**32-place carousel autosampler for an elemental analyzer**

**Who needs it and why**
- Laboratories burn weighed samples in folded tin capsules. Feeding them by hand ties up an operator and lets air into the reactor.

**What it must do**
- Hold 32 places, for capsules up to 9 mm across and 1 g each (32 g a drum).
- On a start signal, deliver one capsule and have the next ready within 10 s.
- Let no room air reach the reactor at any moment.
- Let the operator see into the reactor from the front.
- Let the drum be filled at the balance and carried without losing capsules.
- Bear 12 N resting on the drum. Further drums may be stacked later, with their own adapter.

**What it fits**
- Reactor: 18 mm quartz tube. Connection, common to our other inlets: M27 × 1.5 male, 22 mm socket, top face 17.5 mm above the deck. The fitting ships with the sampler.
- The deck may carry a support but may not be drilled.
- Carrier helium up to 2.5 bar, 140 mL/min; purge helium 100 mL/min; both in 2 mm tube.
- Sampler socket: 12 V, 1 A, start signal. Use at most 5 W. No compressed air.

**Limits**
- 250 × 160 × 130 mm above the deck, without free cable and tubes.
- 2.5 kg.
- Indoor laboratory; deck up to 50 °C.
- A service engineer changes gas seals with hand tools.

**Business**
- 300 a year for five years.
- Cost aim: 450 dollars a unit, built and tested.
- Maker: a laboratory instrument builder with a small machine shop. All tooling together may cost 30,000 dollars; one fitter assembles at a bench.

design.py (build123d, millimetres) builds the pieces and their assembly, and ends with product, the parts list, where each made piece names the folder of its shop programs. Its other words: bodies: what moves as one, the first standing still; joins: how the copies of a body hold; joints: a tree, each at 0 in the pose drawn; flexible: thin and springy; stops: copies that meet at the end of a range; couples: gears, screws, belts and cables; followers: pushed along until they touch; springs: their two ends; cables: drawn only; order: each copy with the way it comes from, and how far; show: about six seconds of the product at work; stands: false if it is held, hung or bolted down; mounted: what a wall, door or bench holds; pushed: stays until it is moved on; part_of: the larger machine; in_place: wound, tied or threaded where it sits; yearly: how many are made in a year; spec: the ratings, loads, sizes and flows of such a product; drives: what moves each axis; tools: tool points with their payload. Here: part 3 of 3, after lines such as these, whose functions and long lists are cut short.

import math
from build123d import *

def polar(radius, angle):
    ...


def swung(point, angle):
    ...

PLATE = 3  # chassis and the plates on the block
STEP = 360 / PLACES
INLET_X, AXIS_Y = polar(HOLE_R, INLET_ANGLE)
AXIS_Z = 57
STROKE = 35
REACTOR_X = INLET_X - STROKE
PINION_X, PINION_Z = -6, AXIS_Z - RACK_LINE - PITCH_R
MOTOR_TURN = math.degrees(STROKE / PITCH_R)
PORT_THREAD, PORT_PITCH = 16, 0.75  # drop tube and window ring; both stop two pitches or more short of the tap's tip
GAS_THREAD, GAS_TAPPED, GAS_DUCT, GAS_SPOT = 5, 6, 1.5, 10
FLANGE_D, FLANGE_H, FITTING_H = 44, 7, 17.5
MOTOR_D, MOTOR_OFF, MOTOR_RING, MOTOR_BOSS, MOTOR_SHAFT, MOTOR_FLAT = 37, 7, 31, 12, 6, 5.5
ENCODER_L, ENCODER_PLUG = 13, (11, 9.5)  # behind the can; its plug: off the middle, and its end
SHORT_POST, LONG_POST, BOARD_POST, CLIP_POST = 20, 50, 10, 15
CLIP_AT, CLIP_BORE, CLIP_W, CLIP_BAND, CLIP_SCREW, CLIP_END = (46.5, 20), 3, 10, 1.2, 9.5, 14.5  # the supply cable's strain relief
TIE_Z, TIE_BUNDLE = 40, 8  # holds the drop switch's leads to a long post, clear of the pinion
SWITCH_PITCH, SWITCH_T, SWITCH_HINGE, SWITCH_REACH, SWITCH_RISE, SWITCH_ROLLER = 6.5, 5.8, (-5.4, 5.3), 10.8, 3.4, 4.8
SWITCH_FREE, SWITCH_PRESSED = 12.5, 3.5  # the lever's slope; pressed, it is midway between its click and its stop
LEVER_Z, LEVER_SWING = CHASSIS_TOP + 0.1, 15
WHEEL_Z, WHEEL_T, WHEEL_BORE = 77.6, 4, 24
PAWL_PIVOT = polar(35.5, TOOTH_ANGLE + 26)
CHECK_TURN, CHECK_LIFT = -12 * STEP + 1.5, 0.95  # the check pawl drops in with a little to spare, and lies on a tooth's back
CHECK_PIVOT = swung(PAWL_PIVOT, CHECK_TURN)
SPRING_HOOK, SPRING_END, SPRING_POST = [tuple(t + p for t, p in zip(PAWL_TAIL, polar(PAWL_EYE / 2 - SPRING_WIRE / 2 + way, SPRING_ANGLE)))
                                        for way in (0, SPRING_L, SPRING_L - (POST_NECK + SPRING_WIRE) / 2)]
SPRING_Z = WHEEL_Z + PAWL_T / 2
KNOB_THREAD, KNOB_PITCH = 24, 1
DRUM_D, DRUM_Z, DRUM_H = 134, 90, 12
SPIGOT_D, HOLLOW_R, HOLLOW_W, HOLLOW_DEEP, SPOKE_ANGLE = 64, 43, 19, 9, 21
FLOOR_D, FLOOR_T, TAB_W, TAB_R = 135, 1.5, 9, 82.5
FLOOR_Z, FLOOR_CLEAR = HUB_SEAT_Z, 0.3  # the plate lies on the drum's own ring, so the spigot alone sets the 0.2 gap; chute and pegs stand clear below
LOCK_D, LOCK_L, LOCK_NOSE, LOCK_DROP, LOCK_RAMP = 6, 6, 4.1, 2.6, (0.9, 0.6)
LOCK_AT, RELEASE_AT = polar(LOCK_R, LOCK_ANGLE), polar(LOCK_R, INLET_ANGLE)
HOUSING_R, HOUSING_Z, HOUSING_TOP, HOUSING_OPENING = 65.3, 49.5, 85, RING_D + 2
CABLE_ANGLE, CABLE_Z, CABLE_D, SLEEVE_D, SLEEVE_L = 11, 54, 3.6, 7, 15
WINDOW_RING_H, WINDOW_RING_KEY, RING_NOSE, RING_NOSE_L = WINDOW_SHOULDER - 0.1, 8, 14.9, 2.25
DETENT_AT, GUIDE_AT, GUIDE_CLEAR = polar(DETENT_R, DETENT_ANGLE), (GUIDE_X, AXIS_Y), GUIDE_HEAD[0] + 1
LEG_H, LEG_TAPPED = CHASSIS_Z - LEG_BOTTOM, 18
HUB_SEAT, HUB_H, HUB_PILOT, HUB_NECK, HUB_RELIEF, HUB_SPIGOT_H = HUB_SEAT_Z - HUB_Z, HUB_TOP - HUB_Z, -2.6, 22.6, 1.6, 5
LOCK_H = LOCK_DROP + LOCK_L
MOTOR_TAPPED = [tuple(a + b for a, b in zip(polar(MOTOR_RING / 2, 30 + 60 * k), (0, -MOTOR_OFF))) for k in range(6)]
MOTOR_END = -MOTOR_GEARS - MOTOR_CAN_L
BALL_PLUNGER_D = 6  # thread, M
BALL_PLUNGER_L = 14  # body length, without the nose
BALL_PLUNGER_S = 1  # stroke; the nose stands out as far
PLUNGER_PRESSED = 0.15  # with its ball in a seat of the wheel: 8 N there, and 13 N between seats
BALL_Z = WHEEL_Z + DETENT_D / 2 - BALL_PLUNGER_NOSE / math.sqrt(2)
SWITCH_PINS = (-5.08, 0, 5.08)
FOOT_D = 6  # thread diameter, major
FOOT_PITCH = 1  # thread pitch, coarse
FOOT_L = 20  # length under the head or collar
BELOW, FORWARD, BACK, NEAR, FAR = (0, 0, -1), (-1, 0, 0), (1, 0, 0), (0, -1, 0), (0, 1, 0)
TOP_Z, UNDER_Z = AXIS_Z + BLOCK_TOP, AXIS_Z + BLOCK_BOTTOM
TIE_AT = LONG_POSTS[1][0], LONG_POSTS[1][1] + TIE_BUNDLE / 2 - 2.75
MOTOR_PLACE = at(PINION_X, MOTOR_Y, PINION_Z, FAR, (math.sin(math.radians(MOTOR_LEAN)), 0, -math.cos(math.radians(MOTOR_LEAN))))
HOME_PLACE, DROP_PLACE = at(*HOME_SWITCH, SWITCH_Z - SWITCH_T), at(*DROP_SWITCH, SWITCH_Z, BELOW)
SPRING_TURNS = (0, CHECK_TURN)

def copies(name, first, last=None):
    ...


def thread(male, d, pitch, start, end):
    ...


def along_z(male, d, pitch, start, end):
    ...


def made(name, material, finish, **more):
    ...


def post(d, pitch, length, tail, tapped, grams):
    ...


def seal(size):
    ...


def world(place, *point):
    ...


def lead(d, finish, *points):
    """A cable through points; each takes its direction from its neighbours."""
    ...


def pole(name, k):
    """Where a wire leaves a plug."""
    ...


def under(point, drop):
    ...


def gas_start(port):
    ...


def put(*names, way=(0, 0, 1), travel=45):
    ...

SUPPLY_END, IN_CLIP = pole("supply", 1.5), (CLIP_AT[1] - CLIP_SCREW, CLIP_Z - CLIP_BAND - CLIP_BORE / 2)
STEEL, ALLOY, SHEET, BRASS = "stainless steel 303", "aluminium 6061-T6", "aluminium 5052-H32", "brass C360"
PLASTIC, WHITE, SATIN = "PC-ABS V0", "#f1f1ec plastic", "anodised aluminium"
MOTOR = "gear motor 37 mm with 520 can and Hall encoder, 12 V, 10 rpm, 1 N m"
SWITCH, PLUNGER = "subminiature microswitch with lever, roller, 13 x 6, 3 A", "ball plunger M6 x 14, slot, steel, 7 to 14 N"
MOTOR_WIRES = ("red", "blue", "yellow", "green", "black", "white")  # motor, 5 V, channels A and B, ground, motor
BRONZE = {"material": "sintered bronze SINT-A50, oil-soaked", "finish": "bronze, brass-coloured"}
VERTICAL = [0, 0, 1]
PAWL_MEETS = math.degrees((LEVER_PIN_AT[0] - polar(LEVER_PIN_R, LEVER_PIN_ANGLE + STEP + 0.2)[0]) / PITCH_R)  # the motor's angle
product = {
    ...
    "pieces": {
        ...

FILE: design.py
        **made("Window ring", BRASS, "brass", threads=[along_z(True, PORT_THREAD, PORT_PITCH, RING_NOSE_L, WINDOW_RING_H)]),
        **made("Mirror", STEEL, "polished stainless steel"),
        **made("Viewer cover", PLASTIC, WHITE),
        **made("Motor plate", SHEET, SATIN),
        **made("Bearing plate", SHEET, SATIN),
        **made("Pinion", BRASS, "brass"),
        **made("Chassis", SHEET, SATIN, threads=[thread(False, BALL_PLUNGER_D, 1, (*DETENT_AT, 0), (*DETENT_AT, PLATE))]),
        **made("Leg", ALLOY, SATIN, threads=[along_z(False, FOOT_D, FOOT_PITCH, 0, LEG_TAPPED)]),
        **made("Switch mount", ALLOY, SATIN),
        **made("Spindle", STEEL, "stainless steel"),
        **made("Index lever", "brass C260", "brass"),
        **made("Lever pin", BRASS, "brass"),
        **made("Pawl", "stainless steel 420", "stainless steel"),
        **made("Pawl stud", STEEL, "stainless steel"),
        **made("Check stud", STEEL, "stainless steel"),
        **made("Spring post", STEEL, "stainless steel"),
        **made("Pawl spring", "stainless steel 304", "stainless steel"),
        **made("Ratchet wheel", BRASS, "brass"),
        **made("Hub", ALLOY, SATIN, threads=[along_z(True, KNOB_THREAD, KNOB_PITCH, HUB_H + HUB_RELIEF, HUB_H + HUB_SPIGOT_H)]),
        **made("Key", "acetal (POM)", "#ece9dc plastic"),
        **made("Knob", ALLOY, SATIN, threads=[along_z(False, KNOB_THREAD, KNOB_PITCH, 0, HUB_SPIGOT_H)]),
        **made("Drum", ALLOY, "#d5d6cc anodised aluminium"),
        **made("Floor plate", "stainless steel 304", "polished stainless steel"),
        **made("Retaining ring", SHEET, SATIN),
        **made("Lid", "acrylic", "clear"),
        **made("Housing", PLASTIC, WHITE),
        **made("Motor pan", PLASTIC, WHITE),
        **made("Control board", "FR4", "green"),
        **made("Guide pin", STEEL, "stainless steel"),
        **made("Lock pin", BRASS, "brass"),
        **made("Release pin", STEEL, "stainless steel"),
        "Gear motor": {"bought": MOTOR, "material": "steel", "finish": "zinc steel", "grams": 163, "threads": [thread(False, 3, 0.5, (x, y, 0), (x, y, -3)) for x, y in MOTOR_TAPPED]},
        "Motor shaft": {"bought": MOTOR, "material": "steel", "finish": "steel", "grams": 7},
        "Limit switch": {"bought": SWITCH, "material": "pbt", "finish": "black plastic", "grams": 0.5},
        "Switch lever": {"bought": SWITCH, "material": "stainless steel 301", "finish": "stainless steel", "grams": 0.2},
        "Detent body": {"bought": PLUNGER, "material": "mild steel", "finish": "blackened steel", "grams": 2.36, "threads": [along_z(True, BALL_PLUNGER_D, 1, -BALL_PLUNGER_L, 0)]},
        "Detent ball": {"bought": PLUNGER, "material": "hardened steel", "finish": "steel", "grams": 0.175},
        "Hub bush": {"bought": "flanged sintered bush 8 x 12 x 8, flange 16 x 2", "grams": 4.5, **BRONZE},
        "Pinion bush": {"bought": "flanged sintered bush 6 x 10 x 6, flange 14 x 2", "grams": 3, **BRONZE},
        "Thrust shim": {"bought": "shim ring 8 x 14 x 0.5, steel, DIN 988", "material": "steel strip, cold rolled", "finish": "steel", "grams": 0.4},
        "Wave washer": {"bought": "wave spring washer 8 x 14 x 0.15, for 8 mm shaft, 25 N", "material": "spring steel", "finish": "bright steel", "grams": 0.119, "flexible": True},
        "Circlip": {"bought": "shaft circlip DIN 471 8 x 0.8, groove 7.6 x 0.9", "material": "spring steel", "finish": "blackened spring steel", "grams": 0.24, "flexible": True},
        "Pawl clip": {"bought": "DIN6799 3.2", "flexible": True},
        "Piston seal": seal("16x2"), "Reactor seal": seal("18x2"), "Tube seal": seal("12x1.5"), "Window seal": seal("9.5x1.5"),
        "Guide band": {"bought": "split piston guide band 20 x 18 x 4, filled PTFE", "material": "PTFE", "finish": "#6b5a45 plastic", "grams": 0.6, "flexible": True},
        "Window": {"bought": "fused silica window 12.7 x 2", "material": "glass", "finish": "clear", "grams": 0.6},

        "Gas fitting": {"bought": "compression fitting M5 with sealing ring, for 2 mm tube, 10 bar", "material": "stainless steel 316", "finish": "stainless steel", "grams": 5, "threads": [along_z(True, GAS_THREAD, 0.8, 0, -4.5)]},
        "Foot": {"bought": "knurled thumb screw M6 x 20, low, head 24 x 5", "material": STEEL, "finish": "stainless steel", "grams": 20.8, "threads": [along_z(True, FOOT_D, FOOT_PITCH, 0, -FOOT_L)]},
        "Cable sleeve": {"bought": "grommet with bend relief sleeve for a 3.6 mm cable", "material": "rubber", "finish": "black rubber", "grams": 0.6},
        "Cable clip": {"bought": "nylon P-clip 3 mm, 10 wide, M4, black", "material": "pa6", "finish": "black plastic", "grams": 0.5, "flexible": True},
        "Cable tie": {"bought": "cable tie 2.5 x 100, nylon, 80 N", "material": "pa66", "finish": "natural white nylon", "grams": 0.3, "flexible": True},
        "Reference pin": {"bought": "hardened dowel pin 3 m6 x 28, stainless C1, ISO 8734", "material": "stainless steel 420, hardened", "finish": "stainless steel", "grams": 1.5},
        "Supply socket": {"bought": "JST B4B-PH-K socket, 4 poles, 2 A", "material": "PA6", "finish": "white plastic", "grams": 0.3},
        "Supply plug": {"bought": "JST PHR-4 plug, 4 poles, 2 A", "material": "PA6", "finish": "white plastic", "grams": 0.2},
        "Motor socket": {"bought": "JST B6B-PH-K socket, 6 poles, 2 A", "material": "PA6", "finish": "white plastic", "grams": 0.4},
        "Motor plug": {"bought": "JST PHR-6 plug, 6 poles, 2 A", "material": "PA6", "finish": "white plastic", "grams": 0.3},
        "Lead socket": {"bought": "JST B2B-PH-K socket, 2 poles, 2 A", "material": "PA6", "finish": "white plastic", "grams": 0.2},
        "Lead plug": {"bought": "JST PHR-2 plug, 2 poles, 2 A", "material": "PA6", "finish": "white plastic", "grams": 0.1},
        "Clip post": post(3, 0.5, CLIP_POST, 6, 6, 3.4), "Board post": post(3, 0.5, BOARD_POST, 6, 6, 2.2),
        "Short post": post(3, 0.5, SHORT_POST, 6, 6, 4.5), "Long post": post(3, 0.5, LONG_POST, 6, 6, 11.1),
        **{name: {"bought": size, "finish": "stainless steel"} for name, size in {
            "Dowel": "ISO2338 3x8", "Plate screw": "ISO10642 M3x10", "Short screw": "ISO10642 M3x8", "Mount screw": "ISO10642 M3x8", "Ring screw": "ISO10642 M3x8",
            "Motor screw": "ISO4762 M3x6", "Switch screw": "ISO4762 M1.6x8", "Button screw": "ISO7380 M3x6", "Seat screw": "ISO7380 M3x10", "Pinion set screw": "ISO4026 M4x5",
            "Thin nut": "ISO4035 M6", "Tail nut": "ISO7040 M5", "Washer": "ISO7089 M3"}.items()},
        "Viewer screw": {"bought": "ISO4762 M2.5x6", "finish": "blackened steel"},
    },
    "bodies": {
        "frame": ["Guide block-1"],
        "pinion": ["Pinion-1", "Motor shaft-1", "Pinion set screw-1"],
        "piston": ["Piston-1", "Purge jet-1", *copies("Piston seal", 1, 3), *copies("Guide band", 1, 2)],
        "index lever": ["Index lever-1", "Lever pin-1", "Short screw-1", "Pawl stud-1", "Pawl clip-1"],
        "drive pawl": ["Pawl-1"],
        "check pawl": ["Pawl-2"],
        "carousel": ["Hub-1", "Ratchet wheel-1", *copies("Short screw", 2, 4), "Dowel-5", *copies("Hub bush", 1, 2), "Key-1", "Knob-1", "Drum-1", "Retaining ring-1", *copies("Ring screw", 1, 3), "Lid-1"],
        "lock pin": ["Lock pin-1"],
        "detent ball": ["Detent ball-1"],
        "home lever": ["Switch lever-1"],
        "drop lever": ["Switch lever-2"],
    },
    "joins": [
        *[[name, "Guide block-1", "press"] for name in ("Inlet chute-1", "Reference pin-1", "Guide pin-1", *copies("Dowel", 1, 4))],
        *[[name, "Chassis-1", "press"] for name in ("Release pin-1", *copies("Spring post", 1, 2))],
        *[[name, "Hub-1", "press"] for name in ("Dowel-5", "Key-1", *copies("Hub bush", 1, 2))],
        ["Purge jet-1", "Piston-1", "press"], ["Pinion bush-1", "Bearing plate-1", "press"], ["Pawl stud-1", "Index lever-1", "press"],
        ["Mirror-1", "Viewer cover-1", "glue"], ["Drum-1", "Hub-1", "rests"], ["Lid-1", "Drum-1", "rests"],
        *[[name, "Control board-1", "solder"] for name in ("Supply socket-1", "Motor socket-1", *copies("Lead socket", 1, 2))],
        ["Cable tie-1", "Long post-2", "tie"],
        # The plugs are held by their friction locks, and come out by hand
        ["Supply plug-1", "Supply socket-1", "press"], ["Motor plug-1", "Motor socket-1", "press"], *[[f"Lead plug-{k}", f"Lead socket-{k}", "press"] for k in (1, 2)],
    ],
    "joints": [
        {"name": "motor", "type": "hinge", "on": "frame", "moves": "pinion", "at": [PINION_X, AXIS_Y, PINION_Z], "axis": [0, -1, 0], "range": [0, MOTOR_TURN]},
        {"name": "piston", "type": "slide", "on": "frame", "moves": "piston", "at": [INLET_X, AXIS_Y, AXIS_Z], "axis": [-1, 0, 0], "range": [0, STROKE]},
        {"name": "index lever", "type": "hinge", "on": "frame", "moves": "index lever", "at": [0, 0, LEVER_Z], "axis": VERTICAL, "range": [0, LEVER_SWING]},
        {"name": "drum", "type": "hinge", "on": "frame", "moves": "carousel", "at": [0, 0, DRUM_Z], "axis": [0, 0, -1]},
        # The pawls' ranges are their working swing; with the springs unhooked they turn further
        {"name": "drive pawl", "type": "hinge", "on": "index lever", "moves": "drive pawl", "at": [*PAWL_PIVOT, WHEEL_Z], "axis": VERTICAL, "range": [-2, 12]},
        {"name": "check pawl", "type": "hinge", "on": "frame", "moves": "check pawl", "at": [*CHECK_PIVOT, WHEEL_Z], "axis": VERTICAL, "range": [-2, 12]},
        {"name": "detent", "type": "slide", "on": "frame", "moves": "detent ball", "at": [*DETENT_AT, BALL_Z], "axis": [0, 0, -1], "range": [-PLUNGER_PRESSED, BALL_PLUNGER_S - PLUNGER_PRESSED]},
        # On the sampler the lock pin rides on the floor plate and on the release pin; only with the drum lifted off can it drop all the way
        {"name": "drum lock", "type": "slide", "on": "carousel", "moves": "lock pin", "at": [*LOCK_AT, DRUM_Z], "axis": [0, 0, -1], "range": [FLOOR_Z + FLOOR_T + LOCK_H - DRUM_Z - HOLLOW_DEEP, LOCK_DROP]},
        {"name": "home switch", "type": "hinge", "on": "frame", "moves": "home lever", "at": world(HOME_PLACE, *SWITCH_HINGE, SWITCH_T / 2), "axis": VERTICAL, "range": [-1.5, SWITCH_FREE - SWITCH_PRESSED]},
        {"name": "drop switch", "type": "hinge", "on": "frame", "moves": "drop lever", "at": world(DROP_PLACE, *SWITCH_HINGE, SWITCH_T / 2), "axis": [0, 0, -1], "range": [-1.5, SWITCH_FREE - SWITCH_PRESSED]},
    ],
    "stops": [{"joint": "piston", "at": 0, "between": ["Piston-1", "Guide pin-1"]}, {"joint": "piston", "at": STROKE, "between": ["Piston-1", "Front plate-1"]},
              {"joint": "index lever", "at": LEVER_SWING, "between": ["Lever pin-1", "Chassis-1"]}],
    "couples": [{"follows": "piston", "drive": "motor", "ratio": STROKE / MOTOR_TURN, "between": ["Piston-1", "Pinion-1"]}],
    "followers": [
        {"joint": "index lever", "between": ["Lever pin-1", "Piston-1"], "toward": 1},
        {"joint": "drum", "between": ["Ratchet wheel-1", "Pawl-1"], "pushed": True},
        {"joint": "drive pawl", "between": ["Pawl-1", "Ratchet wheel-1"], "toward": -1},
        {"joint": "check pawl", "between": ["Pawl-2", "Ratchet wheel-1"], "toward": -1},
        {"joint": "detent", "between": ["Detent ball-1", "Ratchet wheel-1"], "toward": -1},
        {"joint": "drum lock", "between": ["Lock pin-1", "Floor plate-1", "Release pin-1"], "toward": 1},
        {"joint": "home switch", "between": ["Switch lever-1", "Piston-1"], "toward": 1},
        {"joint": "drop switch", "between": ["Switch lever-2", "Piston-1"], "toward": 1},
    ],
    "springs": [{"copy": f"Pawl spring-{k}", "from": [body, [*swung(SPRING_HOOK, turn), SPRING_Z]], "to": ["frame", [*swung(SPRING_END, turn), SPRING_Z]]}
                for k, body, turn in zip((1, 2), ("drive pawl", "check pawl"), SPRING_TURNS)],
    "drives": [{"joint": "motor", "by": ["Gear motor-1", "Motor shaft-1"], "rated": 1, "peak": 1.4, "speed": 60, "brake": False}],  # the peak is set by the current limit
    "tools": [{"on": "Piston-1", "at": [INLET_X, AXIS_Y, AXIS_Z], "payload_kg": 0.001}, {"on": "Drum-1", "at": [INLET_X, AXIS_Y, DRUM_Z], "payload_kg": 0.032}],
    # Supply: 12 V, 1 A from the analyzer's sampler socket, by the four-core cable to the supply plug; the board makes 5 V, 30 mA for its controller and the encoder.
    # Motor: H-bridge on the board, behind a 0.5 A fuse, by the red and white wires of the six-pole lead. A stroke takes 0.65 N m at most; the limit of 0.36 A, or 1.4 N m, is for breaking the seals loose.
    # Encoder: two controller inputs and 5 V, by the lead's other four wires. The controller slows the piston under speed control, with the whole current at hand,
    #   and halts it by count 0.1 mm short of each stop. If the pulses cease for 20 ms it cuts the motor, so the gearbox is never held stalled.
    # Home and drop switch: controller inputs, by two leads each. Each clicks 1.5 to 3.5 mm before its end of the stroke; the home switch zeroes the count, and the drop switch checks it.
    # Start: the cable's third core; its fourth is the screen. The analyzer's mains switch is the stop. The two clear tubes bring carrier and purge helium.
    "cables": [
        lead(CABLE_D, "#d9d2c0 plastic", SUPPLY_END, under(SUPPLY_END, 6), under(SUPPLY_END, 13), (41.5, -15, 30), (35, -12, 24.5), (29.5, -5, 23.5), (26.5, 3, 27.5), (25.5, 8.5, 35.5), (27, 10.5, 44), (32.5, 10.5, 50.8),
             *[(CLIP_AT[0] + dx, *IN_CLIP) for dx in (-6, 0, 6)], (*polar(60, CABLE_ANGLE), CABLE_Z), (*polar(HOUSING_R, CABLE_ANGLE), CABLE_Z),
             (*polar(HOUSING_R + SLEEVE_L, CABLE_ANGLE), CABLE_Z), (89, 19.5, 53), (100, 29, 51), (114, 47, 48), (128, 72, 44), (138.5, 104, 39)),
        lead(CABLE_D, "black rubber", (138.5, 104, 39), (145.5, 141, 33), (144, 168, 27), (138, 185, 20)),
        *[lead(1, f"{colour} plastic", pole("motor", k), under(pole("motor", k), 3 + k), (29.5 + 1.5 * k, -41, 43.5 - 1.3 * k), (29.5 + 0.5 * k, -47.5, 44 - 1.3 * k), (24.5, -52, 48 - 1.3 * k), (19, -55, 53 - 1.2 * k),
               *[world(MOTOR_PLACE, 2 * k - 5 + aside, -MOTOR_OFF - ENCODER_PLUG[0] - aside, MOTOR_END - ENCODER_PLUG[1] - out) for aside, out in ((3, 4), (1, 3), (0, 0))])
          for k, colour in enumerate(MOTOR_WIRES)],
        *[lead(1, "blue plastic", pole("home", k), under(pole("home", k), 3 + 2 * k), (29.5 - k, -5.5, 45 - 3.5 * k), world(HOME_PLACE, x + 1, -5.5, -10 - 2 * k), world(HOME_PLACE, x, -4.5, -5), world(HOME_PLACE, x, -4.5, SWITCH_T / 2))
          for k, x in enumerate(SWITCH_PINS[1::-1])],
        *[lead(1, "yellow plastic", pole("drop", k), under(pole("drop", k), 4), (29, -13, 40 - 2 * k), (23, -3, 36 - 2 * k), (22.5, 14, 32 - 2 * k), (25 - k, 34, 28), (26 - k, 47, 27), (22 - k, 52, 29.5),
               *[(TIE_AT[0] + 0.6 - 1.2 * k, TIE_AT[1] + 3, TIE_Z + dz) for dz in (-4, 0, 4)], (14 - 2 * k, 53, 50 - k), (5 - 5 * k, 54, 50.5 - 2 * k), world(DROP_PLACE, x + 1, -5.5, SWITCH_T + 1.5), world(DROP_PLACE, x, -5, SWITCH_T / 2))
          for k, x in enumerate(SWITCH_PINS[1::-1])],
        lead(2, "#dfe6f5 plastic", *gas_start(1), (-100, 78, 45), (-125, 80, 44), (-150, 70, 44), (-172, 71, 44), (-199, 78, 41), (-221, 77.5, 36), (-244, 79.5, 30), (-263, 81, 26)),
        lead(2, "#dfe6f5 plastic", *gas_start(0), (-40, 86, 56), (20, 100, 55), (85, 108, 54), (121, 111, 48), (140, 100, 42), (155, 79, 28)),
    ],
    # Medium threadlocker goes on the drop tube, the motor's screws, the pinion's set screw, and the screws of lever pin, ratchet wheel and retaining ring.
    # The piston's seals get a film of vacuum grease; rack, pawls, thrust shims and the reactor nut get PTFE grease. The lock pin stays dry.
    # The piston goes in after the chassis: its tail's chamfer and its shoulder push the switches' rollers and the index lever aside, as they do in use.
    "order": [
        put("Guide block-1"),
        put("Guide pin-1", "Dowel-3", "Dowel-4", "Inlet chute-1", "Reference pin-1", "Window seal-1"),
        put("Window-1"), {"group": "ring", "steps": [put("Window ring-1"), put("Window seal-2", way=BELOW)]}, put("@ring"),
        put("Dowel-1", "Dowel-2", way=NEAR), put(*copies("Gas fitting", 1, 2), way=FAR),
        put("Tube seal-1", way=BELOW),
        {"group": "tube", "steps": [put("Drop tube-1"), put("Reactor nut-1")]}, put("@tube", way=BELOW),
        {"group": "lever", "steps": [put("Index lever-1"), put("Pawl stud-1"), put("Lever pin-1", way=BELOW), put("Short screw-1"), put("Pawl-1"), put("Pawl clip-1", way=(0, 1, 0))]},
        {"group": "board", "steps": [put("Control board-1"), put("Supply socket-1", "Motor socket-1", *copies("Lead socket", 1, 2), way=BELOW)]},
        {"group": "chassis", "steps": [
            put("Chassis-1"), put("Check stud-1", "Release pin-1", *copies("Spring post", 1, 2)), put("@lever"), put("Spindle-1"), put(*copies("Tail nut", 1, 2), way=BELOW),
            put("Pawl-2"), put("Pawl clip-2", way=(*polar(1, CHECK_TURN + 90), 0)), put("Detent body-1", "Detent ball-1", way=BELOW), put("Thin nut-2", way=BELOW),
            put("Clip post-1", *copies("Board post", 1, 3), *copies("Long post", 1, 2), way=BELOW, travel=60),
            put(*copies("Switch mount", 1, 2), way=BELOW, travel=60), put(*copies("Mount screw", 1, 4)),
            *[put(f"Limit switch-{k}", f"Switch lever-{k}", way=BELOW, travel=60) for k in (1, 2)], put(*copies("Switch screw", 1, 4), way=BELOW),
            put("@board", way=BELOW, travel=60), put(*copies("Button screw", 1, 3), way=BELOW)]},
        put("@chassis", travel=80), put(*copies("Seat screw", 5, 8)),
        {"group": "piston", "steps": [put("Piston-1"), put("Purge jet-1", way=FAR), {"put": copies("Piston seal", 1, 3), "in_place": "opened"}, {"put": copies("Guide band", 1, 2), "in_place": "opened"}]},
        put("@piston", way=FORWARD, travel=180), put("Front plate-1", way=FORWARD), put(*copies("Plate screw", 1, 2), way=FORWARD),
        {"group": "drive", "steps": [{"put": ["Gear motor-1", "Motor shaft-1"]}, put("Motor plate-1", way=FAR), put(*copies("Washer", 1, 4), way=FAR), put(*copies("Motor screw", 1, 4), way=FAR),
                                     put("Pinion-1", way=FAR), put("Pinion set screw-1", way=BELOW)]},
        {"put": ["@drive"], "path": [[0, -4, 0], [0, 0, -60]]}, put(*copies("Seat screw", 1, 2), way=NEAR),
        {"group": "bearing", "steps": [put("Bearing plate-1"), put("Pinion bush-1", way=NEAR)]}, put("@bearing", way=FAR), put(*copies("Washer", 5, 6), way=FAR), put(*copies("Seat screw", 3, 4), way=FAR),
        put(*copies("Short post", 1, 2), way=BELOW),
        put("Leg-1", way=BELOW, travel=60), put(*copies("Plate screw", 3, 4)),
        {"group": "foot", "steps": [put("Foot-1"), put("Thin nut-1")]}, put("@foot", way=BELOW),
        put("Supply plug-1", "Motor plug-1", *copies("Lead plug", 1, 2), way=BELOW),
        put("Cable clip-1", way=BELOW), put("Washer-7", way=BELOW), put("Button screw-11", way=BELOW), {"put": ["Cable tie-1"], "in_place": "tied"},
        {"group": "hub", "steps": [put("Hub-1"), put("Hub bush-1", "Dowel-5", way=BELOW), put("Hub bush-2"), put("Key-1"), put("Ratchet wheel-1", way=BELOW), put(*copies("Short screw", 2, 4), way=BELOW)]},
        put("Thrust shim-1"), put("@hub"), put("Thrust shim-2"), put("Wave washer-1"), put("Thrust shim-3"), put("Circlip-1"), put("Knob-1"), put(*copies("Pawl spring", 1, 2)),
        put("Housing-1", travel=80), put(*copies("Button screw", 4, 6)), put("Cable sleeve-1", way=BELOW),
        put("Motor pan-1", way=BELOW, travel=60), put(*copies("Button screw", 7, 10), way=BELOW),
        {"group": "viewer", "steps": [put("Viewer cover-1"), put("Mirror-1", way=BELOW)]}, put("@viewer", travel=60), put(*copies("Viewer screw", 1, 2)),
        {"group": "fitting", "steps": [put("Deck fitting-1"), put("Reactor seal-1")]}, put("@fitting", way=BELOW),
        {"group": "drum", "steps": [put("Drum-1"), put("Lock pin-1", way=BELOW), put("Floor plate-1", way=BELOW), put("Retaining ring-1", way=BELOW), put(*copies("Ring screw", 1, 3), way=BELOW)]},
        put("@drum"), put("Lid-1"),
    ],
    "show": [step for k in (1, 2, 3) for step in (
        {"move": {"motor": MOTOR_TURN}, "seconds": 1},  # the capsule is carried over the reactor; the pawl slips back one tooth
        {"move": {"motor": PAWL_MEETS}, "seconds": 0.7},
        {"move": {"motor": 0, "drum": k * STEP}, "seconds": 0.5})],  # the end of the return stroke brings the next hole
    "spec": {
        "grams": 2100,
        "volts": 12, "watts": 5,
        # The sampler takes one drum. Add-on drums need a hub extension and a pin of their own, and are no part of it; hub and bearings are rated for their weight
        "loads": [{"in": "Drop tube-1", "bar": 2.5}, {"on": "Drum-1", "newtons": 12, "way": [0, 0, -1]}],  # carrier pressure; weight laid on the drum
        "work": [{"drive": "motor", "by": "motor", "out": "piston", "travel": STROKE, "newtons": 65, "rated": 1000}],  # 50 N of seal drag and 15 N to index the drum
        "flows": [{"of": "helium", "bar": 2.5, "in": list(gas_start(1)[0]), "out": [REACTOR_X, AXIS_Y, FLANGE_H], "bore": 1},
                  {"of": "helium", "bar": 0.1, "in": list(gas_start(0)[0]), "out": [INLET_X, AXIS_Y, TOP_Z + 5], "bore": 0.8}],
    },
    "stands": False, "mounted": ["Deck fitting-1"], "part_of": "elemental analyzer",
}
